Hello,

We sell household goods online under our own brand. We want a robot vacuum cleaner that also wet-wipes, for homes with hard floors and short rugs, and expect to sell 60,000 a year. It sits in the lower middle of the market, so cost counts throughout. Damaged parcels and returns cost us more than a few better parts would, though. It must survive the carrier's drops in its carton, and its top must not scratch in daily use. Customers must clear hair without tools, and change the battery and whatever sweeps or filters with at most a screwdriver.

It has to pass under furniture with 85 mm of room, measure no more than 360 mm any way (soft bristles aside), and weigh at most 3 kg dry. It needs room for 0.5 L of dust and 0.25 L of water. It should work in rows, sweep to within 35 mm of a room's corner, cross 12 mm door sills, notice a touch of 5 N on its front and never drive down a stair.

The ratings are 2,700 Pa of suction, 14.8 V, 32 W and two hours on a charge. The battery must meet UN 38.3, since we ship by air.

It must work with the infrared dock and remote control we already sell. The dock gives 19 V at 0.6 A through two sprung contacts, 76 mm apart and 49 mm in from the robot's nose. They press upward and reach anything 9 to 12 mm above the floor. The robot may park up to 6 mm off in any direction.

The maker is an appliance factory with moulding, blow moulding, presswork, die casting, machining, painting and electronics assembly. It has the usual suppliers of glass, rubber, springs, headed and sintered parts, textiles, motors and batteries.

Please send us a proposal.

**Design reasoning**

**What the floor and the furniture ask**

I start from a machine of about 2.4 kg, or 23.5 N. I estimate 9.6 N on each drive wheel and the rest on a caster. The sill is the hardest moment for the drive. With a tyre radius of 34 mm and a 12 mm edge, the load's lever about the edge is √(34² − 22²) = 26 mm, so each wheel needs 9.6 × 0.026 = 0.25 N m.

A round body can turn on the spot beside a wall. A D-shape would reach further into corners, but its own corners would strike when it turns. The price of round is that a body of 160 mm radius touching both walls stops 66 mm short of the corner, so brushes must reach out.

For driving in rows, a laser turret would map best. It needs some 20 mm on top of a 76 mm body, and 96 mm doesn't go under the furniture. I use a gyroscope on the main board and encoders on the wheel motors.

The wheels stand near the centre with a track of 218 mm. The main roller lies between them, 17.5 mm behind their axles. If it lay 80 mm ahead, one degree of pitch would lift it 1.4 mm, more than the 1.2 mm by which its bristles press on the floor. Battery and blower lie side by side in front, and dust and water take the tail.

**Wheels that keep the roller at its height**

Each wheel hangs on a gear case that swings 25° about a pin ahead of it, which lets the axle drop 25.6 mm. A tension spring pulls with 10.5 N at a 40 mm lever against the axle's 57.5 mm, so it pushes the wheel down with 7.3 N. That is less than the 9.6 N it carries, so at rest the arm lies on its stop and fixes the roller's height. At 0.15 N m the tyre's pull, 4.4 N at 20 mm below the pin, adds 1.5 N. The 0.8 N left must still cover the arm's weight, so the spring must be reckoned again with weighed parts. A microswitch reports a dropped wheel.

A 3 W brushed motor drives three spur stages, 52 to 1. At 75 rpm the robot moves at 0.27 m/s. The wheel gets 0.15 N m continuously and 0.6 N m at the current limit, which covers the sill. At 0.6 N m the last gear, of 14.4 mm pitch radius, sees 42 N. On a tooth 4.7 mm wide of module 0.8 that is about 32 MPa, with a form factor of 0.35. Moist nylon yields near 40 MPa, so jams need a test on warm gears. Acetal and nylon gears alternate through the train. The axle runs in sintered bronze bushes, and the inner one reaches into the wheel's dish, so the load overhangs it by only 6 mm.

**Sweeping**

The roller carries two rubber vanes and two bristle strips, each in a V. An 8 W motor ahead of and above it drives it at 1,200 rpm through a toothed belt, 14 to 50 teeth. It gives 0.045 N m in use and 0.18 N m at the limit for a jam. The roller turns in ball bearings. The drive end is a square with a tapered tip, so that the roller tilts out by hand once two finger latches free the frame below it. Two guard wires keep rugs and cords out of the mouth.

The side brushes have a radius of 74 mm and turn at 150 rpm through a 41 to 1 gearbox, from a 1 W motor that gives 0.035 N m. With the nose and flank against the walls, the corner is 104 mm from the brush's axis, which leaves 30 mm unswept.

**Air, dust and water in one tail**

I could put dust and water in one container. Then every dry run would drag the tank along, 2 mm above the floor. I make the tank a drawer of its own under the bin. The bin slides out backward on a thumb latch, then the tank follows.

The bin's inside is about 0.64 L. The filter chamber and seal take 0.08 L, so 0.56 L is left for dust. A silicone flap closes the inlet when the air stops. Air passes a foam filter and a pleated filter, then a duct over the roller tray to a bought 20 W blower, and leaves by a side vent. The tank holds about 0.31 L. A plain drip tank would go on wetting the floor while parked, so a small air pump meters the water into three felt pads, which wet a cloth held by hook tape. The cloth itself is still to be chosen. A check valve keeps water out of its hose.

**Knocks, scratches and stairs**

The top is 3 mm toughened glass, printed on its back. Acrylic would weigh about 240 g against 500 g, but it scratches. The mass limit allows glass.

The bumper slides 3.9 mm on two slotted tongues. Each tongue turns a lever that opens a light gate after 1 mm. A 1.45 N spring at 12 mm against the tongue's 18 mm asks 0.97 N a side, or 1.9 N head on before friction. Infrared pairs behind the window see most obstacles first, and receivers beside them pick up the dock and the remote control. Three drop sensors look down, one at the nose and one outboard of each wheel.

**Making it**

At 60,000 a year the structure is injection moulded. The chassis is one ABS piece with 2.2 mm walls. It carries every module and forms the wheel housings, battery bay and rails, at the price of slides for the switch recess, vent and nozzle hole. Tall walls get 0.6° of draft, others mostly 1°. The battery cover is flame-retardant PC-ABS and the sensor windows are PC. Shafts are cold-headed steel, seals pressed silicone and gaskets die-cut foam. Motors, blower, pump, bearings, belt, glass and the pack are bought.

The modules plug into the main board. The wheel leads loop round the arm's pivot axis, so the drop doesn't pull on them. The pump's and speaker's plugs have a finer pitch and fit no motor's socket.

The wheel, brush and roller modules are built first and go into the chassis. Blower, ducts, pump, bumper and main board follow, then the shell with eight screws from below. The battery, under two screws, the roller and the side brushes go in last. The customer reaches all three, along with the filters. A wheel module needs the shell off, because its third screw and its spring are reached from inside.

**Against the brief**

The changes named below aren't in the model yet: it still has side brushes held by screws, a tank that can't rise and the body at its present size.

- Size: met. It is 322 mm long with the tank in, 320 mm wide, against 360 mm, and under 77 mm high at the buttons, against 85 mm.
- Mass: 2.4 kg estimated against 3 kg; to be weighed.
- Dust and water: met, 0.56 L and 0.31 L against 0.5 L and 0.25 L.
- Corner: met, 30 mm of 35 mm.
- Suction: the blower is rated at 2,700 Pa; the figure at the mouth is to be tested.
- 14.8 V: met, by four cells in series.
- 32 W: to be tested. The motors' ratings add up to 36.5 W, so it holds only while roller and wheels run below theirs, and the electronics come on top. Otherwise the blower must be slowed.
- Two hours: missed at full power. The pack holds 14.8 × 2.6 = 38.5 Wh, or 1.2 hours at 32 W. Two hours needs a quiet mode that averages 19 W. Eight cells would do it, but the blower has their place. I ask the buyer whether two hours in the quiet mode will do; if not, the body must grow to hold both before release, within 360 mm and 3 kg.
- Sills: to be tested dry. The torque is there, but two tyres square to the edge need a grip of 26 / 22 = 1.2, more than rubber surely gives, so the robot must be steered across at a slant. The caster roller's radius is only 11 mm, the belly stands 10 mm above the floor, the side brushes' hubs 2.6 mm, the roller's frame 4.5 mm and its padded skids 1.5 mm, so the caster's conical body, the belly with the hubs and then the frame must slide over the edge. With the tank in, missed: the tail grounds. I ask the buyer whether wet runs may end at a sill; if not, the tank must be made to rise before release, and as the bin can spare only 0.06 L, the body must grow for this too.
- Short rugs: to be tested dry. Wet runs would soak them, so the robot must first learn to tell a rug, perhaps by the roller's current.
- 5 N touch: to be tested, with friction and on the flanks.
- Stairs: to be tested. Nothing looks down at the rear, so it may reverse only over floor it has just crossed.
- Rows, the remote control and homing on the dock: to be tested.
- Dock contacts: met. The plates are 20 by 16.4 mm, 10.6 mm above the floor, within the 9 to 12 mm, and reach at least 8 mm each way against the 6 mm of error.
- Hair without tools: met at the main roller, missed at the side brushes, which come off only with a screw. Before release their hubs must snap onto the shafts by hand instead, and a test must show that rugs and sills don't pull them off. It must also show that their bristles spring aside unharmed when a wheel drops, as the tips reach up to 18 mm into the tyre's way. To be tested at the caster, which pulls out by hand but keeps its roller on a pressed axle.
- Home repairs: met, with a screwdriver for two screws at the battery and one at each side brush.
- Scratches and carton drops: to be tested. The glass stands 0.5 mm proud of the rim, so the carton must not bear on its edge.
- UN 38.3: to be tested, with the pack's supplier.
- Cost: not costed. Parts and tools must be priced before release.

design.py (build123d, millimetres) builds the pieces and their assembly, and ends with product, the parts list, where each made piece names the folder of its shop programs. Its other words: bodies: what moves as one, the first standing still; joins: how the copies of a body hold; joints: a tree, each at 0 in the pose drawn; stops: copies that meet at the end of a range; couples: gears, screws, belts and cables; followers: pushed along until they touch; rolls: how it runs on the floor; springs: their two ends; cables: drawn only; order: each copy with the way it comes from, and how far; show: about six seconds of the product at work; along: threaded on before the wire is fixed; bends: pressed aside as the other moves; limbs: a latch, tab or flap that bends as part of its piece; yearly: how many are made in a year; spec: the ratings, loads, sizes and flows of such a product; drives: what moves each axis. Part 1 of 4:

FILE: design.py
"""Round vacuuming and mopping robot, 320 x 76. Front is -y; the side marked R is +x."""
import functools
from math import acos, atan2, cos, degrees, dist, hypot, pi, radians, sin, sqrt, tan

from build123d import *


L, R = SIDES = (-1, 1)
WALL, THIN = 2.2, 1.8                    # chassis; covers and containers
DRAFT, DEEP = 1, 0.6                     # degrees; DEEP on tall walls
SEAM_GAP = 0.25                          # round each cover
BOSS, PILOT, CLEAR, SINK = 5.6, 2, 2.9, 5.6                          # for 2.6 thread-forming screws
SMALL_BOSS, SMALL_PILOT, SMALL_CLEAR, SMALL_SINK = 4.6, 1.7, 2.5, 4.8  # for 2.2 thread-forming screws

# Body
BODY_R, HEIGHT = 157.5, 76
FLOOR, FLAT_R, SKIRT, SEAM = 10, 141, 22, 69   # underside, its flat part, top of the chamfer, top of the chassis
INSIDE = FLOOR + WALL
RAMP_Y, RAMP_R, RAMP_SLOPE = 107, 200, 0.1     # the front rises on a cone about this point
NOSE_R, NOSE_TOP, SHOULDER_Y = 149, 24, 11     # chassis behind the bumper; where the side walls begin
SHELL_NOSE_R = 150.8                           # leaves the bumper 3 to swing to each side
KEEL_HALF, KEEL_Y, KEEL_Z = 25, -104, 14.3     # the raised band round the caster, and its height at the nose
DECK, DECK_TOP, RIM_TOP, PLATE_R, GROOVE = 71, 73, 75.5, 147, (148, 154, 71)
DECK_RIBS_Y = (-45, 0, 42, 100)
WELLS, WELL_D, WELL_TOP = [(65, -120), (119, -77), (144, 17), (115, 90)], 8, 60
BUTTON_Y, BUTTON_PITCH, OVAL, LAMP = -90, 22, (18, 48), (0, -56)
KEY_TRAVEL, KEY_FLOAT = 0.25, 0.4              # a button lies on its switch, with this much room under the deck
SERVICE_ANGLE, SERVICE_FACE = 157, 150         # switch recess and speaker, on the L side
RECESS, SWITCH_AT, JACK_AT, SPEAKER_AT = (-33, -5.5, 25, 43), (-12.5, 34), (-25, 34), (16, 55)
SPEAKER_FACE = 152.5

# Bumper, about its own centre
BUMPER_Y, BUMPER_TRAVEL = -3, 4
BUMPER_IN, BAND_R, BAND_LOW, SILL = 153.6, 159, 19.5, 36
BAND_ANGLE, END_ANGLE, CUSHION_ANGLE, CUSHION_Z = 90, 92.5, 86, (22.5, 28.5)
PANE_TOP, PANE_T, PANE_ANGLE, END_PANE = 60, 1.8, 77.5, (78.3, 89.5)
RIM_LOW, RIM_IN, RIM_SCREW_R, RIM_SCREWS = 16.5, 151.2, 155.6, (11, 47, 87)
TONGUE_AT, TONGUE_LOW, TONGUE_END = (32, -141), 33.6, -134
LEVER_AT, LEVER_NOSE, LEVER_PEG, LEVER_VANE, LEVER_ANCHOR_X = (50, -110), 3.5, 12, 22, 24
POST_TOP, SLEEVE_D, SLEEVE_H, LEVER_SPRING_Z = TONGUE_LOW - 0.2, 6, 4.2, 39
VANE_X = (-1, 2.4)                               # about the beam of its gate, which 1 of travel at the tongue opens
STRIP_R, STRIP_ANGLE, STRIP_Z, STRIP_SCREWS = (143.8, 152.8), 52, 43, (-36, 6, 36)
STRIP_PROP, REST_ANGLE, SIDE_TONGUE = -17.5, 68, (134.5, 150, -62, -48)   # each side tongue slides between a rest and a rib of the shell
RECEIVER_X, RECEIVER_R, HOOD_H = 4.4, 147, 9     # the two receivers that steer onto the dock
HOOD = (2 * RECEIVER_X + 0.7, 0.6 - BUMPER_IN, 2 - RECEIVER_R)   # half its width, front and rear
SIDE_SENSOR, SIDE_SIZE, SIDE_SCREWS = (147.3, 84), (36, 9), [(-15, 0), (15, 0)]   # radius and angle of a board behind each end window

# Wheels: (y, z) in the side view
TYRE_D, TYRE_W, WHEEL_X, HUB_D, TREADS = 68, 18, 100, 61, 26
AXLE, PIVOT, SWING = (2.5, TYRE_D / 2), (-55, 20), 25
CASE_X, CASE_FLOOR, CASE_DEPTH = 119, 1.8, 11.4                  # gear case, outward from the wheel
WHEEL_STAGES = [(0.5, 11, 42), (0.6, 11, 46), (0.8, 11, 36)]     # module, pinion, wheel: 52 to 1
TRAIN_ANGLE, LOBES = -9.4, (12.7, 13.2, 16.6, 17.2)              # the line from motor to axle; the case round each shaft
GEAR_Z, GEAR_H, SHIFT, BACKLASH = 2.1, 9, 0.35, 0.2
LID_SCREWS = [(4, -13), (19, 13.6), (39.5, -15.2)]               # along and across the train
HOOK, SPRING_X, ANCHOR_Y, PEG_R = (-48, 60), 125, 15.5, 2.2
PEG_SEAT = 4.25                                                  # the lid's hole for the end of the spring's peg
TYRE_KEYS, KEY_R = 6, HUB_D / 2 - 0.2
TYRE_BORE, TYRE_BEAD = HUB_D - 0.7, (3, 0.6)                     # a bead round the hub, its width and height, keeps the tyre from walking off
TUBE_X, FINGER_Z, DROP_SWITCH_AT = (101, 128), 20.4, (108.4, -42)
DROP_SWITCH, DROP_SWITCH_Z, TERMINAL_PITCH, TERMINAL_Y = (12.8, 5.8, 6), 14, 5.08, -5.4   # on ledges, over its right-angle terminals
WHEEL_COVER = [(77, -66), (126, -66), (133, -60.5), (136, -50), (136, -34.5), (98, -34.5), (98, -25), (81, -25), (76, -38)]
COVER_SCREWS, COVER_SEAT, HIDDEN_SCREW = [(88, -62), (84, -29)], 12.4, (108, -63)
WHEEL_SLOT, ARM_SLOT = (97.8, 120.2, -34.5, 39.5), (136.3, 22.2)
HOUSING_T, HOUSING_Y, HOUSING_X, ARCH_R = 2.4, -66.3, (127, 135.6), 36.6   # the walls that shut each wheel off from the inside
MOTOR_SLOT, SKIRT_Z, LEAD_NOTCH = (-60, -23.8, 13.4), 44, (44, 54, 22)
BUSH, BUSH_SEAT = (5, 8, 4), 7.92                                # bore, outside, length
PIN_SEAT, PIN_FOOT, BRUSH_PIN_Z = 2.05, 0.3, 13.6                # the gears' pins are captive in blind holes at both ends

# Side brushes
BRUSH_AT, BRUSH_R, BRUSH_DROOP, BRUSH_POSE = (90, -86), 74, 11, {L: 226, R: 322}
BRUSH_ROOT_Z, ARM_R, TUFT_ROOT, TUFT_T, SQUARE, SQUARE_Z = 8.9, 33, 24, 1.8, 5, (6.4, 11.8)
BRUSH_COVER = [(68, -128), (59, -123), (59, -87), (76, -69), (100, -69), (115, -84), (112, -92), (93, -111)]
BRUSH_SCREWS, BRUSH_SEAT, DISH, MOUND_AT = [(74, -120), (63.5, -89), (110, -85)], 16.4, (27, 12), (86, -80)
BRUSH_STAGE, BRUSH_WAYS = (0.5, 11, 38), (265, 195, 80)          # three such stages: 41 to 1
BRUSH_LAYERS, BRUSH_LID, BRUSH_LID_SCREWS = (17.2, 20.8, 24.9), 28.6, [(80, -74.5), (84, -113.5)]

# Caster, charging plates, drop sensors, battery
CASTER_Y, CASTER_WELL, CASTER_ROOF, CASTER_BOSS, TRAIL, CASTER_D, CASTER_W = -119, 45, 32, 42, 8, 22, 18
CONTACT_AT, CONTACT, CONTACT_T, CONTACT_Z = (38, -114), (20, 18), 0.4, 11
DROP_PLACES, DROP_SIZE, POD_Z = [(0, -148.5, 0), (-142.5, -28, 90), (142.5, -28, 90)], (22, 7), (15, 25)
DROP_WEB, DROP_FLANGE, DROP_T, DROP_LEADS = 2, 1.2, 1, (8.2, 1.35)   # the opaque web of the chassis parts emitter and receiver; the wires' holes
BATTERY_COVER = [(-72, -23), (-72, -69.5), (-63, -79), (14, -79), (14, -23)]
BATTERY_BAY, BATTERY_ROOF, BATTERY_LEDGE = (-63, 8.2, -67.8, -29.2), 50.5, 13.3
BATTERY_SCREWS, BATTERY_TABS, PACK = [(-58, -74.5), (-8, -74.5)], (-52, -6), (70, 37)
LEAD_WELL, PACK_PLUG, PLUG_SIZE = (-70.9, -58, -49, -29.2), (-67.5, -37), (5.6, 10.8)   # beside the pack, for its lead and plug

# Main roller: (y, z) in the side view
ROLLER, CORE_D, CORE_X, VEE = (20, 18), 18, (-68.8, 74.5), -5.5
VANE_R, BRISTLE_R, CHANNEL, CHANNEL_R, PLUG_LAP = 18, 19.2, (2.2, 5), (8.2, 10.4), 3   # the bristles press 1.2 on the floor; each row sits in a channel of the core
ROLLER_SLOT, MOUTH, FRAME_Z, FRAME_TOP = (-88, 88, -5, 63.4), (-69, 77, 5, 35), 4.5, 12.5
WIRES, WIRE_Y, LATCHES, LATCH_Y, FRAME_TABS, FRAME_PADS = (-20, 24), (2.6, 37.4), (-33, 40), (50, 62.4), (-45, 55), [(-79, 35), (82, 35)]
BLOCK_Z, BLOCK_END = 2.5, 45                                     # the skids at the ends of the frame
TRAY_X, TRAY_Z, CHAMBER_R = (-71, 78), 22, 20
TRAY_SCREWS = [(-22, -10), (70, -9.5), (-94, 54), (94, 47)]
THROAT, MOUTH_Y, GASKET_T, GASKET_W = (-60, 6, 44, 55), 40.3, 4, 4
ROLLER_MOTOR, BELT_PITCH, BELT_TEETH, BELT_X = (-10.1, 46), 1.5, (14, 50), -77.2   # the centres of an 88-tooth belt, with six teeth in mesh
BELT_SCREWS, BELT_WALL = [(-4.7, TRAY_Z - 3), (44.5, TRAY_Z), (20, 46.5)], 5.8

# Fan, duct and pump
FAN_AT, FAN_R, FAN_Z, FAN_EARS, FAN_EAR_R, FAN_BOSS = (49, -42), 30, (27, 45), (110, 215, 305), 35, 25
FAN_TURN, OUTLET = 15, (31, 10, 27)              # the outlet's face and its two sides, from the blower's axis
DUCT_W, DUCT_Y, DUCT_Z, DUCT_SCREWS = 40, MOUTH_Y, (47, 64), [(24, 20), (74, 20)]
DUCT_PROP = (28, 1.6)                            # a rib of the deck holds the duct down on the blower's gasket
EXHAUST_X, EXHAUST_END, EXHAUST_T, EXHAUST_SCREW = (81.2, 95.4), 41.3, 1.6, (88, -12)
PUMP_AT, PUMP_Z, PUMP_SLEEVE, NOZZLE_AT = (121, 58), 15.5, (17.5, 20.5, 12), (94.5, 22)

# Bin and tank
BIN_HALF, BIN_Y, BIN_Z, BIN_TOP, BIN_CORNER = 107, 45, 31, 66.7, 6.5
BEAD, OVERTRAVEL, STOP_Z = (1.4, 1.8), 1, 49     # a bead round each window presses 1.1 into its gasket; the bin goes past its catch to a stop
BAY_HALF, BAY_Y, RAIL_X, RAIL_END = 101.5, 67.8, (103.9, 106.2), 111   # the tank hangs in a rebate of the rails that the bin slides on
TOWER, LATCH_AT, LATCH_Z, LATCH_SEAT, LATCH_TRAVEL = (18.5, 131.5, 12), (0, 144), 50, 22, 3.5
FILTER, FILTER_Y, FILTER_TOP, CAP_RIM, VALVE_D = (16, 101), (57, 67, 70), 60.8, 2.3, 6
CAP_STUD = (23, 52)                              # the filter cap's stud, which keeps it in the bin
HINGE_X, HINGE, KNUCKLE, LID_OPEN = 76.2, (40.7, 66.2), (4.4, 3, 8.4), 270.4             # knuckle: across, the lid's width, all three
EAR_ROOT = (12, HINGE[0] + 2.5)                  # each ear of the lid widens behind the bin's eyes: to what, and from where
LID_PIN, EYE_BORE = (2, 8), 1.97                 # the eyes grip the hinge pin
CLIP_Y, CLIP_RECESS, CLIP_Z, CLIP_T = 89, (5, 22), 57, 1.3                               # a catch of the lid at each side
SEAL_GROOVE, SEAL_LIP = (2.2, 3.4, 2.3), (0.5, 62.6, 63.2)                               # from the bin's wall, and depth; how far the lip is bent, and its heights
FLAP_BARBS, FLAP_T, FLAP_LAP = [(-53, 60.5), (-27, 60.5), (-1, 60.5)], 0.6, 2
CATCH_Y, GUIDE_Y, GUIDE_X = GROOVE[0] - 2.8, TOWER[1] + 1.9, 12.5      # the latch runs between ribs before and behind it
TANK_Z, TANK_T, TANK_HALF, TANK_Y, TANK_R, TANK_RIM = 2, 1.6, 101, 70.6, (155, 160), 14
TANK_TOP, WELD_RIDGE = BIN_Z - 2, 0.3            # under its lid
WING = [(92.5, 68), (92.5, 52), (108.5, 52), (108.5, 41), (142, 41), (142, 55)]
WING_RAMP, NOSE_RAMP, BAFFLE = (56, 7.5), (73, 65.5, 5.5), (69, 76, 108, 10)   # the leading edges turn up: from where, to what height
TANK_NOTCH, FILL_AT, FILL_D = [(-34, 126), (34, 126), (50, 160), (-50, 160)], (-60, 19), 14
FELTS, TAPE_AT, ARC_TAPE = [(-82, 96), (82, 96), (0, 115)], (0, 78), (148, 34)

# Motors: can, length, boss, shaft, screw pitch, thread
WHEEL_MOTOR, BRUSH_MOTOR, ROLLER_CAN = (24.4, 30.8, 6.4, 2, 17, 2), (24.4, 18.5, 6.4, 2, 17, 2), (27.7, 38, 10, 2.3, 16, 2.5)

# Boards
BOARD_Z, BOARD_T, PLUG_H = 56, 1.6, 8            # a socket with its plug
BOARD = [(-28, -137), (28, -137), (56, -111), (56, -68), (20, -68), (20, -12), (-23, -12), (-23, -33), (-56, -33), (-56, -111)]
BOARD_SCREWS = [(-14, -131), (14, -131), (-44, -80), (44, -80), (15.5, -16.5)]
BOARD_PROP, BOARD_PEGS = (0, -88), [(-45, -65), (-20, -36)]
SOCKETS = {  # x, y, angle, ways; upright, of 2 pitch but for the fine ones
    "power": (-28, -38, 0, 3), "roller": (-39, -38, 0, 2), "speaker": (-50, -38, 0, 2), "fan": (15, -52, 90, 4), "pump": (27, -73, 0, 2),
    "wheel L": (-51, -50, 90, 6), "wheel R": (43, -73, 0, 6), "brush L": (-51, -101, 90, 2), "brush R": (51, -101, 90, 2),
    "drop L": (-51, -73, 90, 4), "drop R": (41, -112, 0, 4), "drop front": (-25, -128, 0, 4), "side L": (-35, -73, 0, 5), "side R": (27, -108, 0, 5),
    "contacts": (26, -128, 0, 2), "bumper": (-26, -117, 0, 9)}
FINE_SOCKETS, FINE_PITCH = ("pump", "speaker"), 1.5   # a smaller series, so that these 5 V loads fit no motor's socket
PACK_SOCKET, PACK_PITCH, PACK_MOUTH = (-8, -24), 3.96, (19.5, 4.5)   # it lies on its side, facing -x; where the wires leave its plug
STRIP_PLUG, SIDE_LEADS = -9.2, [(x, y) for x in (-10.7, 10.7) for y in (-2.8, 0, 2.8)][:5]   # where the leads meet the small boards
POWER_SOCKETS = {"power": (0, 0, 0, 3), "switch": (3.4, 6, 0, 2), "jack": (3.4, -6, 0, 2)}
POWER_AT, POWER_SIZE, POWER_Z, POWER_SCREWS = (-133, 43), (16, 30), 24, [(0, -12), (0, 12)]


def polar(r, angle, at=(0, 0)):
    return at[0] + r * cos(radians(angle)), at[1] + r * sin(radians(angle))


def hand(side, points):
    return [(side * x, y) for x, y in points]


def both(points):
    return hand(L, points) + hand(R, points)


def ahead(r, angle):
    """A point at that radius, so many degrees from straight ahead."""
    return polar(r, angle - 90)


def centres(stage):
    return stage[0] * (stage[1] + stage[2]) / 2


def meshing(shafts, stages):
    """The angle of each gear of a train, motor first, at which its teeth lie in their neighbour's gaps."""
    angles = [0]
    for a, b, (_, pinion, wheel) in zip(shafts, shafts[1:], stages):
        line = degrees(atan2(b[1] - a[1], b[0] - a[0]))
        angles.append(line + 180 + 180 / wheel - (angles[-1] - line) * pinion / wheel)
    return angles


WHEEL_SHAFTS = [polar(-sum(map(centres, WHEEL_STAGES[k:])), TRAIN_ANGLE, AXLE) for k in range(4)]
CASE_SCREWS = [polar(t, TRAIN_ANGLE + 90, polar(s, TRAIN_ANGLE, WHEEL_SHAFTS[0])) for s, t in LID_SCREWS]
WHEEL_MOTOR_SCREWS = [polar(k * 8.5, TRAIN_ANGLE + 90, WHEEL_SHAFTS[0]) for k in SIDES]
BRUSH_SHAFTS = [BRUSH_AT]
for way in BRUSH_WAYS:
    BRUSH_SHAFTS.insert(0, polar(centres(BRUSH_STAGE), way, BRUSH_SHAFTS[0]))
BRUSH_MOTOR_SCREWS = [polar(k * 8.5, BRUSH_WAYS[2] + 90, BRUSH_SHAFTS[0]) for k in SIDES]
BELT_ANGLE = degrees(atan2(ROLLER_MOTOR[1] - ROLLER[1], ROLLER_MOTOR[0] - ROLLER[0]))
ROLLER_MOTOR_SCREWS = [polar(k * 8, BELT_ANGLE + 90, ROLLER_MOTOR) for k in SIDES]
PULLEY_R = [teeth * BELT_PITCH / pi / 2 - 0.15 for teeth in BELT_TEETH]
FAN_SCREWS = [polar(FAN_EAR_R, a, FAN_AT) for a in FAN_EARS]
RIM_HOLES = [ahead(RIM_SCREW_R, s * a) for s in SIDES for a in RIM_SCREWS]
HOOD_SCREW = ahead(sum(STRIP_R) / 2, STRIP_SCREWS[1])
STRIP_HOLES = [ahead(sum(STRIP_R) / 2, a) for a in STRIP_SCREWS]
STRIP_SOCKET = (*ahead(sum(STRIP_R) / 2, STRIP_PLUG), STRIP_PLUG, SOCKETS["bumper"][3])
ARM_STOP = AXLE[1] + LOBES[3]
MOTOR_DROPPED = polar(dist(PIVOT, WHEEL_SHAFTS[0]), degrees(atan2(WHEEL_SHAFTS[0][1] - PIVOT[1], WHEEL_SHAFTS[0][0] - PIVOT[0])) - SWING, PIVOT)
SIDE_PLACES = [Pos(*ahead(SIDE_SENSOR[0], s * SIDE_SENSOR[1])) * Rot(0, 0, s * SIDE_SENSOR[1]) for s in SIDES]
SIDE_HOLES = [tuple((place * Pos(*q)).position)[:2] for place in SIDE_PLACES for q in SIDE_SCREWS]
CORE_MID, CORE_HALF, CORE_BORE = sum(CORE_X) / 2, (CORE_X[1] - CORE_X[0]) / 2, CORE_D - 3.8
FRONT = Plane.XZ                                 # sketches in (x, z); depth runs toward -y


SERVICE = Plane((0, 0, 0), x_dir=(*polar(1, SERVICE_ANGLE + 90), 0), z_dir=(*polar(1, SERVICE_ANGLE), 0))   # in (along the wall, z); depth runs outward


def from_side(at, depth):
    """Where a point of the service wall lies in the side view: its openings run along x, as the mould's slides do."""
    return SERVICE.from_local_coords((*at, depth)).Y, at[1]


# ---------------------------------------------------------------- sketches
def rect(x0, x1, y0, y1, r=0):
    with BuildSketch() as s:
        with Locations(((x0 + x1) / 2, (y0 + y1) / 2)):
            RectangleRounded(abs(x1 - x0), abs(y1 - y0), r) if r else Rectangle(abs(x1 - x0), abs(y1 - y0))
    return s.sketch


def centred(at, w, h, r=0):
    return rect(at[0] - w / 2, at[0] + w / 2, at[1] - h / 2, at[1] + h / 2, r)


def discs(points, d, bore=0):
    with BuildSketch() as s:
        with Locations(*points):
            Circle(d / 2)
            if bore:
                Circle(bore / 2, mode=Mode.SUBTRACT)
    return s.sketch


def disc(d, bore=0):
    return discs([(0, 0)], d, bore)


def outline(points, r=0, grow=0):
    turn = sum(a[0] * b[1] - b[0] * a[1] for a, b in zip(points, [*points[1:], points[0]]))
    with BuildSketch() as s:
        Polygon(*(points if turn > 0 else points[::-1]), align=None)
        if grow:
            offset(amount=grow, kind=Kind.INTERSECTION)
        if r:
            fillet(s.vertices(), r)
    return s.sketch


def bar(a, b, width):
    with BuildSketch() as s:
        with Locations(((a[0] + b[0]) / 2, (a[1] + b[1]) / 2)):
            SlotCenterToCenter(dist(a, b), width, rotation=degrees(atan2(b[1] - a[1], b[0] - a[0])))
    return s.sketch


def joined(*sketches, less=(), within=None):
    with BuildSketch() as s:
        for sketch in sketches:
            add(sketch)
        for sketch in less:
            add(sketch, mode=Mode.SUBTRACT)
        if within:
            add(within, mode=Mode.INTERSECT)
    return s.sketch


def lobes(points, radii, grow=0):
    return joined(*(discs([p], 2 * (r + grow)) for p, r in zip(points, radii)))


def wrap(a, ra, b, rb):
    """Two circles and their outer tangents."""
    line, lean = degrees(atan2(b[1] - a[1], b[0] - a[0])), degrees(acos((ra - rb) / dist(a, b)))
    with BuildSketch() as s:
        with BuildLine():
            ThreePointArc(polar(ra, line + lean, a), polar(-ra, line, a), polar(ra, line - lean, a))
            Line(polar(ra, line - lean, a), polar(rb, line - lean, b))
            ThreePointArc(polar(rb, line - lean, b), polar(rb, line, b), polar(rb, line + lean, b))
            Line(polar(rb, line + lean, b), polar(ra, line + lean, a))
        make_face()
    return s.sketch


def sector(r0, r1, a0, a1):
    """Part of a ring, between two angles from straight ahead."""
    with BuildSketch() as s:
        with BuildLine():
            ThreePointArc(ahead(r1, a0), ahead(r1, (a0 + a1) / 2), ahead(r1, a1))
            Line(ahead(r1, a1), ahead(r0, a1))
            ThreePointArc(ahead(r0, a1), ahead(r0, (a0 + a1) / 2), ahead(r0, a0))
            Line(ahead(r0, a0), ahead(r1, a0))
        make_face()
    return s.sketch


def teeth(module, count, shift):
    """Involute spur teeth of 20 degrees, each flank one arc."""
    pitch, alpha = module * count / 2, radians(20)
    base, tip, root = pitch * cos(alpha), pitch + module * (1 + shift), pitch - module * (1.25 - shift)
    start = max(base, root)

    def half(r):
        roll = acos(min(1, base / r))
        return degrees((pi / 2 + 2 * shift * tan(alpha) - BACKLASH / 2) / count + tan(alpha) - alpha - tan(roll) + roll)

    flank = (start, (start + tip) / 2, tip) if start - root > 0.2 else (root, (start + tip) / 2, tip)
    edges = []
    for k in range(count):
        at, step = 360 * k / count, 360 / count
        for way in SIDES:
            edges.append(Edge.make_three_point_arc(*(polar(r, at + way * half(r)) for r in flank)))
            if flank[0] > root:
                edges.append(Edge.make_line(polar(root, at + way * half(root)), polar(start, at + way * half(root))))
        edges.append(Edge.make_line(polar(tip, at - half(tip)), polar(tip, at + half(tip))))
        edges.append(Edge.make_line(polar(root, at + half(root)), polar(root, at + step - half(root))))
    return Face(Wire(edges))


# ---------------------------------------------------------------- features
def prisms(sketch, z0, z1, angle=0, on=Plane.XY):
    """The sketch at depth z0 of the plane, extruded to z1 and narrowing that way by the draft angle."""
    solids = []
    for face in sketch.faces():
        solid = Solid.extrude(face.moved(Pos(0, 0, z0)), (0, 0, z1 - z0))
        if angle:
            sides = [f for f in solid.faces() if abs(f.normal_at().Z) < 0.5]
            solid = solid.draft(sides, Plane((0, 0, z0), z_dir=(0, 0, z1 - z0)), angle)
        solids.append(solid.moved(Location(on)))
    return solids


def pad(sketch, z0, z1, angle=0, on=Plane.XY):
    add(prisms(sketch, z0, z1, angle, on))


def pocket(sketch, z0, z1, angle=0, on=Plane.XY):
    add(prisms(sketch, z0, z1, angle, on), mode=Mode.SUBTRACT)


def turned(profile, at=(0, 0), mode=Mode.ADD, span=None):
    """Revolves a profile of (radius, z); span gives the two angles from straight ahead between which it runs."""
    a0, a1 = span or (0, 360)
    section = Pos(*at) * Rot(0, 0, a0 - 90) * Location(Plane.XZ) * outline(profile).face()
    revolve(section, Axis((*at, 0), (0, 0, 1)), a1 - a0, mode=mode)


def seats(points, d, mouth, floor, angle=0, lead=0.3):
    """Bores for pins, shafts and bearings, each with a lead-in at its mouth."""
    way, taper = 1 if floor > mouth else -1, (abs(floor - mouth) - lead) * tan(radians(angle))
    with BuildPart() as pin:
        turned([(0, mouth), (d / 2 + 0.3, mouth), (d / 2, mouth + way * lead), (d / 2 - taper, floor), (0, floor)])
    with Locations(*points):
        add(pin.part, mode=Mode.SUBTRACT)


def ribbed_seat(at, d, mouth, floor):
    """A moulded seat for a ball bearing, with eight crush ribs that take up the mould's scatter."""
    way = 1 if floor > mouth else -1
    seats([at], d + 0.1, mouth, floor)
    pad(discs([polar(d / 2 + 0.45, a, at) for a in range(0, 360, 45)], 1.04), floor, mouth + way * 0.6)


def pilots(points, d, mouth, floor):
    """Drafted core holes for thread-forming screws."""
    seats(points, d + 0.06, mouth, floor, DEEP)


def handed(part, side):
    """The piece for that side: the L one is the R one's mirror image."""
    with BuildPart() as p:
        add(part)
        if side == L:
            mirror(about=Plane.YZ, mode=Mode.REPLACE)
    return p.part


# ---------------------------------------------------------------- skin
@functools.cache
def hull(lift=0):
    """The body up to the seam, with its chamfer and front ramp; lift gives the same so far inside."""
    low, lean = FLOOR + lift, tan(radians(DEEP))
    with BuildPart() as p:
        turned([(0, low), (FLAT_R - lift / 3, low), (BODY_R - lift - (SEAM - SKIRT - lift / 2) * lean, SKIRT + lift / 2),
                (BODY_R - lift + lift * lean, SEAM + lift), (0, SEAM + lift)])
        turned([(RAMP_R - 10, 0), (RAMP_R + 80, 0), (RAMP_R + 80, low + 80 * RAMP_SLOPE), (RAMP_R - 10, low - 10 * RAMP_SLOPE)],
               (0, RAMP_Y), Mode.SUBTRACT, (-60, 60))
    return p.part


@functools.cache
def belly(lift=0):
    """The hull with the mound round each side brush."""
    with BuildPart() as p:
        add(hull(lift))
        for at in both([MOUND_AT]):
            turned([(0, 8.4 + lift), (18, 8.4 + lift), (25.5, 10.2 + lift), (30, 15 + lift), (0, 15 + lift)], at)
    return p.part


def bay(half, front, radius, corner=0):
    return joined(rect(-half, half, front, 170, corner), within=disc(2 * radius))


def drop_sketch(grow=0, r=0):
    return joined(*(Pos(x, y) * Rot(0, 0, a) * centred((0, 0), DROP_SIZE[0] + 2 * grow, DROP_SIZE[1] + 2 * grow, r) for x, y, a in DROP_PLACES))


def lens_sketch(grow=0, r=0):
    """The window to one side of a drop sensor's web."""
    return rect(DROP_WEB / 2 - grow, DROP_SIZE[0] / 2 + grow, -DROP_SIZE[1] / 2 - grow, DROP_SIZE[1] / 2 + grow, r)


def lens_places():
    return [Pos(x, y) * Rot(0, 0, a + turn) for x, y, a in DROP_PLACES for turn in (0, 180)]


def speaker_holes():
    points = [(SPEAKER_AT[0] + 2.8 * (i + j / 2), SPEAKER_AT[1] + 2.4 * j) for i in range(-6, 7) for j in range(-4, 5)]
    return discs([from_side(p, SPEAKER_FACE + 1) for p in points if dist(p, SPEAKER_AT) < 9.3], 1.4)


def recess_sketch():
    return rect(*(from_side((t, 0), SERVICE_FACE)[0] for t in RECESS[:2]), RECESS[2] - 0.3, RECESS[3] + 0.3, 1.5)


def panel_holes():
    return joined(centred(from_side(SWITCH_AT, SERVICE_FACE - 1), 8.8, 13.4), discs([from_side(JACK_AT, SERVICE_FACE - 1)], 8.3))


def vent_slots():
    return joined(*(bar((47, z), (76, z), 2) for z in range(36, 61, 4)))


def chassis_lugs(side):
    """Plan of the lugs that reach over the two cover openings, each with the height of its underside."""
    wheel = joined(bar((88, -62), (88, -64.5), BOSS), bar((84, -29), (84, -24), BOSS))
    hidden = bar(HIDDEN_SCREW, (HIDDEN_SCREW[0], -65.5), BOSS)
    brush = joined(outline([(56.5, -113), (70, -113), (81, -123), (70, -130), (56.5, -125)]), bar(BRUSH_SCREWS[1], (57.5, -89), BOSS), bar(BRUSH_SCREWS[2], (116, -85), BOSS))
    return [(s if side == R else s.mirror(Plane.YZ), z) for s, z in ((wheel, COVER_SEAT + 1.6), (hidden, 20), (brush, BRUSH_SEAT + 1.6))]


def motor_slot():
    """The room in which the wheel motor swings, in the side view."""
    return bar(WHEEL_SHAFTS[0], MOTOR_DROPPED, 2 * MOTOR_SLOT[2])


def motor_notch():
    """The slot opened downward, since the wheel module goes in from below."""
    (y0, y1, r), (my, mz), (dy, dz) = MOTOR_SLOT, WHEEL_SHAFTS[0], MOTOR_DROPPED
    return joined(motor_slot(), outline([(y0, FLOOR - 1), (my - r, mz), (my, mz), (dy, dz), (dy + r, dz), (y1, FLOOR - 1)]))


def wheel_arch(side, grow=0):
    """The room over the rear of a tyre."""
    w0, w1, _, wy = WHEEL_SLOT
    with BuildPart() as p:
        pad(rect(side * (w0 - grow), side * (w1 + grow), ARM_SLOT[1] - (0 if grow else 2), wy + grow), FLOOR, SEAM, DEEP)
        add(prisms(joined(discs([AXLE], 2 * (ARCH_R + grow)), rect(0, 60, 0, AXLE[1] + 3)), -170, 170, on=Plane.YZ), mode=Mode.INTERSECT)
    return p.part


def wheel_housing(side):
    """Walls up to the shell: before the wheel, inboard of it, and an arch behind it, over which the exhaust passes"""
    (w0, w1, _, wy), back, t = WHEEL_SLOT, ARM_SLOT[1], HOUSING_T
    with BuildPart() as p:
        pad(rect(w0 - t, w1 + t, back, wy + t), FLOOR, SEAM, DEEP)
        pocket(joined(outline([(back + t - 0.4, 47), (wy + 0.2, 47), (wy + 0.6, SEAM + 1), (back + t - 0.6, SEAM + 1)]), less=[discs([AXLE], 2 * (ARCH_R + THIN))]), w0 - t, w1 + t, on=Plane.YZ)
        pad(outline([(w0, back + 2), (w0 - t, back + 2), (w0 - t, HOUSING_Y - t), (HOUSING_X[0], HOUSING_Y - t), (HOUSING_X[0], HOUSING_Y), (w0, HOUSING_Y)]), FLOOR, SEAM, DEEP)
        pad(outline([(w1 + 1, back), (137.6, back), (140.6, back + 3), (160, back + 3), (160, back + 3 + t), (139.6, back + 3 + t), (136.6, back + t), (w1 + 1, back + t)]), FLOOR, SEAM, DEEP)
        # the spring's peg, with a shoulder under the hook
        pad(discs([(SPRING_X, ANCHOR_Y + PEG_R - 0.15)], 2 * PEG_R), ARM_STOP, SEAM, DRAFT)
        pad(rect(SPRING_X - 0.9, SPRING_X + 0.9, ANCHOR_Y + PEG_R, back + 1), ARM_STOP, HOOK[1] - 0.6, DEEP)
    return handed(p.part, side)


@functools.cache
def chassis_fittings():
    """All that stands on the chassis floor."""
    x0, x1, y0, y1 = BATTERY_BAY
    _, w1, _, wy = WHEEL_SLOT
    with BuildPart() as p:
        pad(sector(NOSE_R - WALL, NOSE_R + 2, -73, 73), FLOOR, NOSE_TOP, DRAFT)
        pad(rect(x0 - WALL, x1 + WALL, y0 - WALL, y1 + WALL, 4), FLOOR, BATTERY_ROOF + WALL, DEEP)
        pad(rect(LEAD_WELL[0] - WALL, LEAD_WELL[1], LEAD_WELL[2] - WALL, y1 + WALL, 3), FLOOR, BATTERY_ROOF + WALL, DEEP)
        pad(outline(BATTERY_COVER, 3, WALL), FLOOR, BATTERY_LEDGE + WALL, DRAFT)
        pad(discs([(0, CASTER_Y)], CASTER_WELL + 2 * WALL), FLOOR, CASTER_ROOF + WALL, DRAFT)
        pad(drop_sketch(1.95, 2.6), FLOOR, POD_Z[0] + 0.5, DRAFT)
        pad(discs([(0, CASTER_Y)], 9), CASTER_ROOF, CASTER_BOSS, DRAFT)
        pad(discs(both(WELLS), WELL_D + 3.6), FLOOR, WELL_TOP, DEEP)
        pad(discs(both([TONGUE_AT, LEVER_AT]), 8), FLOOR, POST_TOP, DRAFT)
        pad(discs(both([(LEVER_ANCHOR_X, LEVER_AT[1] + LEVER_PEG)]), 4.4), FLOOR, LEVER_SPRING_Z + 4, DRAFT)
        pad(discs(BOARD_SCREWS[:2], SMALL_BOSS + 0.4), CASTER_ROOF, BOARD_Z, DEEP)
        pad(discs(BOARD_SCREWS[2:], SMALL_BOSS + 1), FLOOR, BOARD_Z, DEEP)
        pad(discs(BOARD_PEGS, 3), BATTERY_ROOF, BOARD_Z, DRAFT)
        pad(joined(centred(BOARD_PROP, 7, 2.2), centred(BOARD_PROP, 2.2, 7)), FLOOR, BOARD_Z, DEEP)
        pad(discs([EXHAUST_SCREW], SMALL_BOSS + 0.6), FLOOR, FAN_Z[0], DRAFT)
        pad(discs(BATTERY_SCREWS, SMALL_BOSS + 0.4), FLOOR, 20.5, DRAFT)
        pad(discs(TRAY_SCREWS, BOSS + 0.4), FLOOR, TRAY_Z, DRAFT)
        pad(discs(FAN_SCREWS, BOSS + 0.8), FLOOR, FAN_BOSS, DRAFT)
        pad(discs([(POWER_AT[0] + x, POWER_AT[1] + y) for x, y in POWER_SCREWS], SMALL_BOSS + 0.4), FLOOR, POWER_Z, DRAFT)
        pad(discs([PUMP_AT], 24), FLOOR, 28, DRAFT)
        pad(rect(-BAY_HALF - 1, BAY_HALF + 1, BAY_Y - WALL, BAY_Y + 1), FLOOR, TRAY_Z, DRAFT)
        pad(rect(NOZZLE_AT[0] - 6, BAY_HALF + 1, BAY_Y - WALL, BAY_Y + 1), FLOOR, TANK_TOP - 1.5, DRAFT)
        for s in SIDES:
            add(wheel_housing(s))
            pad(rect(s * w1, s * (ARM_SLOT[0] + WALL), 0, ARM_SLOT[1] + WALL), FLOOR, ARM_STOP + WALL, DEEP)
            pad(rect(s * (ARM_SLOT[0] + 1), s * (WELLS[2][0] - 3), WELLS[2][1] - 4.2, WELLS[2][1] + 4.2), FLOOR, ARM_STOP, DEEP)
            pad(rect(s * (WELLS[2][0] + 3), s * 160, WELLS[2][1] - 1.2, WELLS[2][1] + 1.2), FLOOR, 50, DEEP)
            pad(sector(NOSE_R - WALL - 0.8, NOSE_R + 1.5, s * REST_ANGLE - 2, s * REST_ANGLE + 2), FLOOR, POST_TOP, DRAFT)
            pad(rect(s * ROLLER_SLOT[1], s * (ROLLER_SLOT[1] + WALL), ROLLER_SLOT[2], BAY_Y - 1), FLOOR, TRAY_Z, DRAFT)
            pad(rect(s * (BAY_HALF - 1), s * RAIL_X[1], BAY_Y - 1, 125), FLOOR, BIN_Z, DEEP)
            pad(rect(s * (RAIL_X[0] - 0.2), s * RAIL_X[1], wy + 1, BAY_Y), FLOOR, BIN_Z, DEEP)
            pad(rect(s * 78, s * 114, HOUSING_Y - HOUSING_T, HOUSING_Y), FLOOR, 22, DRAFT)
            for sketch, z in chassis_lugs(s):
                pad(sketch, FLOOR, z + 2, DRAFT)
        pad(discs(both(COVER_SCREWS), BOSS - 0.3), COVER_SEAT + 2, 21.5, DRAFT)
        pad(discs(both(BRUSH_SCREWS), BOSS - 0.3), BRUSH_SEAT + 2, 25.5, DRAFT)
        at = Plane.XY.rotated((0, 0, SERVICE_ANGLE))
        pad(rect(SERVICE_FACE - 2.2, 165, RECESS[0] - 2.2, RECESS[1] + 4), FLOOR, RECESS[3] + 2.3, DEEP, at)
        pad(rect(SPEAKER_FACE - 0.5, 165, SPEAKER_AT[0] - 11, SPEAKER_AT[0] + 13), FLOOR, SEAM - 1, DEEP, at)
        add(hull(1), mode=Mode.INTERSECT)
    return p.part


def make_chassis():
    x0, x1, y0, y1 = BATTERY_BAY
    with BuildPart() as p:
        add(belly())
        with BuildPart():
            pad(rect(-KEEL_HALF, KEEL_HALF, -NOSE_R - 2, KEEL_Y), KEEL_Z + 2, FLOOR, 3)
            pocket(outline([(KEEL_Y + 1, 0), (KEEL_Y + 1, FLOOR + 1.2), (-NOSE_R, KEEL_Z), (-NOSE_R - 5, KEEL_Z), (-NOSE_R - 5, 0)]), -30, 30, on=Plane.YZ)
        add(hull(WALL), mode=Mode.SUBTRACT)
        add(chassis_fittings())
        # room for the bumper, the bin and the tank
        pocket(joined(rect(-180, 180, -180, SHOULDER_Y + 0.5), less=[joined(disc(2 * NOSE_R - 1.2), within=rect(-170, 170, -170, -12)), rect(-142, 142, -20, 20)]), SEAM + 1, FLOOR - 1, DEEP)
        pocket(rect(-BAY_HALF - 0.6, BAY_HALF + 0.6, BAY_Y - 0.6, 180), SEAM + 1, FLOOR - 1, DEEP)
        pocket(rect(-BIN_HALF - 0.8, BIN_HALF + 0.8, 100, 180), SEAM + 1, BIN_Z, DEEP)
        pocket(rect(-RAIL_X[0], RAIL_X[0], BAY_Y - 0.7, 180), BIN_Z, TANK_TOP)
        pocket(outline([(RAIL_END, BIN_Z), (RAIL_END + 14, BIN_Z - 7), (RAIL_END + 14, BIN_Z)]), -BIN_HALF - 0.4, BIN_HALF + 0.4, on=Plane.YZ)   # lead-in
        # drop sensor pods and charging pads
        pad(drop_sketch(1.8, 2.5), POD_Z[0], POD_Z[1], DRAFT)
        pad(joined(*(place * centred((0, 0), DROP_WEB - 0.3, DROP_SIZE[1] + 2.6) for place in lens_places()[::2])), POD_Z[1], POD_Z[1] + DROP_FLANGE)
        pocket(joined(*(place * lens_sketch(0.15, 1.15) for place in lens_places())), POD_Z[1], FLOOR - 1, DEEP)
        for s in SIDES:
            at = (s * CONTACT_AT[0], CONTACT_AT[1])
            pad(centred(at, 27, 26, 4), 15, CONTACT_Z, 3)
            pocket(centred((at[0] - s * 2, at[1]), 18, 21.6, 2), 19, CONTACT_Z + 2, DRAFT)
            pocket(joined(*(centred((at[0], at[1] + k * (CONTACT[1] / 2 - 0.2)), 6, 1.2) for k in SIDES)), CONTACT_Z - 1, 19)
            # wheel and side brush openings
            (_, wheel_z), (hidden, hidden_z), (_, brush_z) = chassis_lugs(s)
            pocket(outline(hand(s, WHEEL_COVER), 2, SEAM_GAP), FLOOR - 3, wheel_z)
            pocket(joined(hidden, within=rect(-170, 170, -66 - SEAM_GAP, 0)), FLOOR, hidden_z)
            pocket(outline(hand(s, BRUSH_COVER), 4, SEAM_GAP), FLOOR - 3, brush_z)
            pocket(joined(outline(hand(s, WHEEL_COVER), 2, SEAM_GAP), within=rect(s * 118, s * 150, -80, 0)), FLOOR, 19)
            pocket(rect(s * WHEEL_SLOT[0], s * WHEEL_SLOT[1], WHEEL_SLOT[2] - 1, WHEEL_SLOT[3]), FLOOR - 1, INSIDE + 1)
            pocket(rect(s * 110, s * ARM_SLOT[0], WHEEL_SLOT[2] - 1, ARM_SLOT[1]), FLOOR - 1, ARM_STOP, DEEP)
            add(wheel_arch(s), mode=Mode.SUBTRACT)
            pocket(motor_notch(), s * (WHEEL_SLOT[0] - HOUSING_T - 0.2), s * (WHEEL_SLOT[0] + 0.2), on=Plane.YZ)
            pocket(outline([(LEAD_NOTCH[0], LEAD_NOTCH[2]), (LEAD_NOTCH[1], LEAD_NOTCH[2]), (LEAD_NOTCH[1] + 0.3, BIN_Z), (LEAD_NOTCH[0] - 0.3, BIN_Z)]), s * (RAIL_X[0] - 1), s * (RAIL_X[1] + 1), on=Plane.YZ)
        # roller opening, battery bay, caster well
        pocket(rect(*ROLLER_SLOT), FLOOR - 1, INSIDE + 1)
        pocket(outline(BATTERY_COVER, 3, SEAM_GAP), FLOOR - 3, BATTERY_LEDGE)
        pocket(rect(x0, x1, y0, y1, 2), FLOOR, BATTERY_ROOF, DEEP)
        pocket(joined(*(rect(x - 5, x + 5, -26, -19) for x in BATTERY_TABS)), INSIDE, 17)
        pocket(rect(*LEAD_WELL, 1), FLOOR, BATTERY_ROOF, DEEP)
        pocket(centred(PACK_PLUG, PLUG_SIZE[0] + 0.2, PLUG_SIZE[1] + 0.2), BATTERY_ROOF - 1, BATTERY_ROOF + 3)
        pocket(discs([(0, CASTER_Y)], CASTER_WELL), FLOOR - 1, CASTER_ROOF, DRAFT)
        seats([(0, CASTER_Y)], 4.2, CASTER_ROOF, CASTER_BOSS + 1, lead=0.8)
        pocket(discs([PUMP_AT], 20.2), 28, PUMP_Z, DEEP)
        pocket(discs([PUMP_AT], 16), PUMP_Z, INSIDE + 1)
        pocket(discs([NOZZLE_AT], 4.4), -BAY_Y - 1, -BAY_Y + 4, on=FRONT)
        # screw holes
        pocket(discs(both(WELLS), WELL_D), FLOOR - 1, WELL_TOP - 2, DEEP)
        pocket(discs(both(WELLS), CLEAR), WELL_TOP - 3, WELL_TOP)
        pocket(discs(both([HIDDEN_SCREW]), CLEAR), 19, 23)
        pilots(both(COVER_SCREWS), PILOT, COVER_SEAT + 1.6, 22)
        pilots(both(BRUSH_SCREWS), PILOT, BRUSH_SEAT + 1.6, 26)
        pilots(BATTERY_SCREWS, SMALL_PILOT, BATTERY_LEDGE, 21)
        pilots(both([TONGUE_AT, LEVER_AT]), PILOT, POST_TOP, 18)
        pilots(TRAY_SCREWS, PILOT, TRAY_Z, INSIDE)
        pilots(FAN_SCREWS, PILOT, FAN_BOSS, INSIDE + 1)
        pilots(BOARD_SCREWS, SMALL_PILOT, BOARD_Z, BOARD_Z - 9)
        pilots([EXHAUST_SCREW], SMALL_PILOT, FAN_Z[0], FAN_Z[0] - 8)
        pilots([(POWER_AT[0] + x, POWER_AT[1] + y) for x, y in POWER_SCREWS], SMALL_PILOT, POWER_Z, 16)
        # switch recess, speaker holes; exhaust vent on the R side
        with BuildPart(mode=Mode.SUBTRACT):
            pad(recess_sketch(), -145, -120, DEEP, Plane.YZ)
            pocket(rect(-60, 60, 0, SEAM), SERVICE_FACE, 100, on=SERVICE)
        pocket(panel_holes(), -145, -123, on=Plane.YZ)
        pocket(speaker_holes(), -160, -140, on=Plane.YZ)
        pocket(vent_slots(), 133, 160, on=Plane.YZ)
    return p.part


def oval(grow=0):
    reach = (OVAL[1] - OVAL[0]) / 2
    return bar((0, BUTTON_Y - reach), (0, BUTTON_Y + reach), OVAL[0] + 2 * grow)


def at_outlet(along, across):
    return polar(across, FAN_TURN + 90, polar(along, FAN_TURN, FAN_AT))

def exhaust_plan(inset=0):
    """From the blower's outlet along the R wheel's housing; the room inside is open at both."""
    (face, near, far), (x0, x1), slope = OUTLET, EXHAUST_X, tan(radians(FAN_TURN))
    a, b = at_outlet(face + 0.3 - inset, near - 0.1 + inset), at_outlet(face + 0.3 - inset, far + 0.1 - inset)
    return outline([a, (x1 + inset, a[1] + (x1 + inset - a[0]) * slope), (x1 + inset, EXHAUST_END - inset), (x0 + inset, EXHAUST_END - inset), (x0 + inset, b[1] + (x0 + inset - b[0]) * slope), b])


def make_upper_shell():
    inner, outer, floor = GROOVE
    w0, back, (end, skirt) = WHEEL_SLOT[0], ARM_SLOT[1] + HOUSING_T / 2, HOUSING_X
    with BuildPart() as p:
        turned([(0, DECK), (inner - 2.2, DECK), (inner - 2.1, SEAM), (BODY_R, SEAM), (BODY_R - 0.1, RIM_TOP - 0.8), (BODY_R - 0.9, RIM_TOP), (outer + 0.1, RIM_TOP),
                (outer, floor), (inner, floor), (inner - 0.1, DECK_TOP - 0.5), (inner - 0.6, DECK_TOP), (0, DECK_TOP)])
        pocket(joined(rect(-170, 170, -170, SHOULDER_Y + 0.5), less=[disc(2 * SHELL_NOSE_R)]), HEIGHT, SEAM - 1, DRAFT)
        # posts, bin guides and ribs
        pad(discs(both(WELLS), BOSS + 0.6), DECK, WELL_TOP, DRAFT)
        pad(joined(*(rect(s * (BIN_HALF + 0.4), s * (BIN_HALF + 2.4), BIN_Y - 2.8, 106) for s in SIDES)), DECK, BIN_Z + 3, DEEP)
        pad(joined(*(rect(s * (BIN_HALF - 14), s * (BIN_HALF + 1), BIN_Y - 3.4, BIN_Y - OVERTRAVEL - 0.1) for s in SIDES)), DECK, STOP_Z, DEEP)
        pad(joined(*(rect(x - 0.6, x + 0.6, -150, 150) for x in (-80, -28, 28, 80)), *(rect(-150, 150, y - 0.6, y + 0.6) for y in DECK_RIBS_Y),
                   less=[outline(BOARD, 0, 6), rect(EXHAUST_X[0] - 10, EXHAUST_X[1] + 1, -26, EXHAUST_END + 2)], within=disc(2 * inner - 3)), DECK, SEAM + 0.5)
        pad(centred((FAN_AT[0], DECK_RIBS_Y[0]), *DUCT_PROP), DECK, DUCT_Z[1], DEEP)
        # what closes the wheel housings and the exhaust from above
        for s in SIDES:
            x, front = w0 - HOUSING_T / 2, HOUSING_Y - HOUSING_T / 2
            walls = hand(s, [(end, front), (x, front), (x, back), (137, back), (140, back + 3), (144, back + 3)])
            pad(joined(*(bar(a, b, 1.2) for a, b in zip(walls, walls[1:])), discs([(s * SPRING_X, ANCHOR_Y + PEG_R)], 7, 3)), DECK, SEAM + 0.2)
            pad(joined(bar((s * (end + 1.6), front), (s * skirt, -56), THIN), bar((s * skirt, -56), (s * skirt, -1.5), THIN)), DECK, SKIRT_Z, DEEP)
            pad(rect(s * (skirt - 0.8), s * (skirt + 0.8), -2, back - 1.5), DECK, ARM_STOP + WALL + 0.3, DEEP)
        pad(outline([at_outlet(u, v) for u, v in ((OUTLET[0] - 1.7, OUTLET[1]), (OUTLET[0] + 0.1, OUTLET[1]), (OUTLET[0] + 0.1, OUTLET[2]), (OUTLET[0] - 1.7, OUTLET[2]))]), DECK, FAN_Z[1] + 0.3, DEEP)
        pad(joined(*(centred(ahead(NOSE_R - 1, s * REST_ANGLE), *size) for s in SIDES for size in ((5.5, 2), (2, 5.5)))), SEAM + 1, SILL + 0.6, DEEP)
        pilots(both(WELLS), PILOT, WELL_TOP, DECK - 0.5)
        # surround of the buttons, lamp hole
        pad(oval(), DECK_TOP, HEIGHT)
        pocket(oval(-1.2), DECK - 1, HEIGHT + 1, DRAFT)
        pocket(discs([LAMP], 4), DECK - 1, HEIGHT)
    return p.part


def make_top_plate():
    with BuildPart() as p:
        extrude(joined(disc(2 * PLATE_R), less=[oval(1.1), discs([LAMP], 6.2)]), HEIGHT - DECK_TOP)
        chamfer(p.faces().sort_by(Axis.Z)[-1].outer_wire().edges(), 0.8)
    return p.part


def make_button():
    """Half of the oval; the origin is on the oval's centre, under the deck."""
    def cap(grow):
        return joined(Pos(0, -BUTTON_Y) * oval(grow), within=rect(-20, 20, 0.15 + max(0, -grow - 1.55), 30))

    with BuildPart() as p:
        pad(cap(-0.3), -KEY_FLOAT, -KEY_FLOAT - 1.2)
        pad(cap(-1.55), -KEY_FLOAT, HEIGHT - DECK + 0.2, DRAFT)
        fillet(p.edges().group_by(Axis.Z)[-1], 0.5)
        pocket(cap(-2.9), -KEY_FLOAT - 1.2, HEIGHT - DECK - 1.2, DRAFT)
        pad(discs([(0, BUTTON_PITCH / 2)], 3.2), HEIGHT - DECK - 1.2, BOARD_Z + BOARD_T + 5 - DECK, DRAFT)
    return p.part


def make_light_guide():
    foot = BOARD_Z + BOARD_T + 2 - DECK
    with BuildPart() as p:
        turned([(0, foot), (1.8, foot), (2, -1.2), (4, -1.2), (4, 0), (1.98, 0), (1.92, HEIGHT - DECK), (0, HEIGHT - DECK)])
        pocket(disc(1.6), foot, foot + 4.5, DRAFT)
    return p.part


# ---------------------------------------------------------------- bumper
def face_r(z):
    return BODY_R - (z - SILL) * tan(radians(DEEP))


def pane_section(z0, z1, back, front):
    return [(face_r(z0) - back, z0), (face_r(z0) + front, z0), (face_r(z1) + front, z1), (face_r(z1) - back, z1)]


def make_bumper():
    x, y = TONGUE_AT[0], TONGUE_AT[1] - BUMPER_Y
    upper = [(BODY_R, SILL), (face_r(RIM_TOP - 0.8), RIM_TOP - 0.8), (face_r(RIM_TOP) - 0.8, RIM_TOP), (BUMPER_IN + 0.42, RIM_TOP), (BUMPER_IN, TONGUE_LOW)]
    with BuildPart() as p:
        turned([(BAND_R - 2.3, TONGUE_LOW), (BAND_R - 2.1, BAND_LOW), (BAND_R - 0.2, BAND_LOW), (BAND_R, SILL - 1.5), *upper], span=(-BAND_ANGLE, BAND_ANGLE))
        for span in ((-END_ANGLE, -BAND_ANGLE), (BAND_ANGLE, END_ANGLE)):
            turned([(BODY_R - 2.3, TONGUE_LOW), (BODY_R - 2.1, BAND_LOW), (BODY_R - 0.2, BAND_LOW), (BODY_R, SILL - 1.5), *upper], span=span)
        pad(discs(RIM_HOLES, SMALL_BOSS), TONGUE_LOW + 0.5, BAND_LOW, DEEP)
        pilots(RIM_HOLES, SMALL_PILOT, BAND_LOW, TONGUE_LOW - 1)
        # slotted tongues and the seats of the sensor boards
        for s in SIDES:
            pad(joined(rect(s * x - 6, s * x + 6, -160, TONGUE_END - BUMPER_Y, 1.5), within=disc(2 * BUMPER_IN + 2)), TONGUE_LOW, SILL)
            pad(joined(rect(s * SIDE_TONGUE[0], s * SIDE_TONGUE[1], *SIDE_TONGUE[2:], 1.5), within=disc(2 * BUMPER_IN + 2)), TONGUE_LOW, SILL)
            pocket(bar((s * x, y - 0.1), (s * x, y - BUMPER_TRAVEL + 0.1), SLEEVE_D + 0.2), TONGUE_LOW, SILL)
        pad(joined(*(bar(ahead(sum(STRIP_R) / 2, a), ahead(BUMPER_IN - 1, a), SMALL_BOSS + 0.4) for a in (*STRIP_SCREWS, STRIP_PROP))), TONGUE_LOW, SILL)
        pad(joined(*(bar(q, polar(BUMPER_IN - 1, degrees(atan2(q[1], q[0]))), SMALL_BOSS + 0.4) for q in SIDE_HOLES)), TONGUE_LOW, SILL)
        pad(joined(discs(STRIP_HOLES + SIDE_HOLES, SMALL_BOSS), discs([ahead(sum(STRIP_R) / 2, STRIP_PROP)], 2.6)), SILL, STRIP_Z, DRAFT)
        pilots(STRIP_HOLES + SIDE_HOLES, SMALL_PILOT, STRIP_Z, TONGUE_LOW + 1.5)
        # a rebate and an opening for each pane
        for a0, a1 in ((-END_PANE[1], -END_PANE[0]), (-PANE_ANGLE, PANE_ANGLE), END_PANE):
            turned(pane_section(SILL, PANE_TOP, PANE_T, 2), mode=Mode.SUBTRACT, span=(a0, a1))
            turned(pane_section(SILL + 2, PANE_TOP - 2, 4.3, 0), mode=Mode.SUBTRACT, span=(a0 + 0.6, a1 - 0.6))
        for r, inset, rim in ((BODY_R - PANE_T, 0, 0), (BUMPER_IN - 0.3, 0.6, 2)):   # the long opening ends along x, for the slides
            x, y = ahead(r, PANE_ANGLE - inset)
            pocket(joined(*(rect(s * x, s * 170, y - 3, y) for s in SIDES)), SILL + rim, PANE_TOP - rim)
    return p.part


def pane(half):
    with BuildPart() as p:
        turned(pane_section(SILL + 0.15, PANE_TOP - 0.15, PANE_T, 0), span=(0.06 - half, half - 0.06))
    return p.part


def make_window():
    return pane(PANE_ANGLE)


def make_end_window():
    return pane((END_PANE[1] - END_PANE[0]) / 2)


def make_cushion():
    low, high = CUSHION_Z
    seat = [(BAND_R - 0.2 * (SILL - 1.5 - z) / (SILL - 1.5 - BAND_LOW), z) for z in CUSHION_Z]
    end = (ahead(BAND_R, CUSHION_ANGLE)[1] - (high - low) / 2, (low + high) / 2)
    with BuildPart() as p:
        turned([seat[0], (BAND_R + 0.85, low + 0.1), (BAND_R + 1.1, end[1]), (BAND_R + 0.85, high - 0.1), seat[1]], span=(-CUSHION_ANGLE - 1, CUSHION_ANGLE + 1))
        pocket(joined(rect(end[0], 0, low - 1, high + 1), less=[discs([end], high - low + 0.2)]), -170, 170, on=Plane.YZ)
    return p.part


def make_bumper_rim(side):
    """Half of the rim; the two halves meet at the front."""
    with BuildPart() as p:
        for r, span in ((BAND_R, (0.05, BAND_ANGLE)), (BODY_R, (BAND_ANGLE, END_ANGLE))):
            turned([(RIM_IN, RIM_LOW), (r - 1.2, RIM_LOW), (r - 0.2, RIM_LOW + 1.5), (r - 0.2, BAND_LOW), (RIM_IN, BAND_LOW)], span=span)
        pad(rect(143.5, 153, -6, 6.5, 1.5), RIM_LOW, BAND_LOW)
        pocket(joined(rect(-16, 16, -155, -140, 2), sector(140, 155.4, 73, 86), less=[discs(RIM_HOLES, 7.4)]), RIM_LOW, BAND_LOW)
        pocket(discs(RIM_HOLES, SMALL_CLEAR), RIM_LOW, BAND_LOW)
        pocket(discs(RIM_HOLES, SMALL_SINK - 0.3), RIM_LOW, RIM_LOW + 1.7)
    return handed(p.part, side)


def make_sleeve():
    with BuildPart() as p:
        turned([(CLEAR / 2, 0), (SLEEVE_D / 2 - 0.3, 0), (SLEEVE_D / 2, 0.3), (SLEEVE_D / 2, 2.8), (5.5, 2.8), (5.5, SLEEVE_H), (CLEAR / 2, SLEEVE_H)])
    return p.part


def make_bumper_lever(side):
    nose = (TONGUE_AT[0] - LEVER_AT[0], TONGUE_END + LEVER_NOSE - LEVER_AT[1])
    top = SILL - TONGUE_LOW
    with BuildPart() as p:
        pad(joined(disc(10.4), bar((0, 0), nose, 2 * LEVER_NOSE), bar((0, 0), (0, LEVER_VANE), 5), less=[disc(SLEEVE_D + 0.2)]), 0, top)
        pad(discs([(0, LEVER_PEG)], 2.4), top, LEVER_SPRING_Z - TONGUE_LOW + 3.5, DRAFT)
        pad(rect(*VANE_X, LEVER_VANE - 1.2, LEVER_VANE + 0.6), top, BOARD_Z - TONGUE_LOW - 5, DEEP)
    return handed(p.part, side)


def coil(outer, wire, length):
    with BuildPart() as p:
        extrude(disc(outer, outer - 2 * wire), length)
    return p.part


LEVER_SPRING = (4.4, 0.4, LEVER_AT[0] - LEVER_ANCHOR_X - 2.9)      # outside, wire, fitted length
HOOK_Y = HOOK[0] + PEG_R - 0.05
WHEEL_SPRING = (7, 0.8, ANCHOR_Y - HOOK_Y)
LATCH_SPRING = (12, 0.8, LATCH_Z - LATCH_SEAT)


def make_lever_spring():
    return coil(*LEVER_SPRING)


def make_strip_board():
    with BuildPart() as p:
        extrude(joined(sector(*STRIP_R, -STRIP_ANGLE, STRIP_ANGLE), less=[discs(STRIP_HOLES, 2.4)]), BOARD_T, dir=(0, 0, 1))
    return p.part


def make_receiver_hood():
    """Two cells, open to the window, so that each receiver sees its own side of the dock's beam"""
    half, front, rear = HOOD
    with BuildPart() as p:
        pad(rect(-half, half, front, rear), 0, HOOD_H, DEEP)
        pad(joined(bar(HOOD_SCREW, (half - 2, HOOD_SCREW[1]), 5.4), within=rect(half - 1, 30, -160, -140)), 0, 1.2)
        pocket(joined(*(rect(s * 0.6, s * (half - 1.2), front - 1, rear + 1) for s in SIDES)), 0, HOOD_H - 1.2, DEEP)
        pocket(discs([HOOD_SCREW], SMALL_CLEAR), 0, 1.2)
    return p.part


def make_side_board():
    with BuildPart() as p:
        extrude(joined(centred((0, 0), *SIDE_SIZE), less=[discs(SIDE_SCREWS, 2.4)]), BOARD_T)
    return p.part
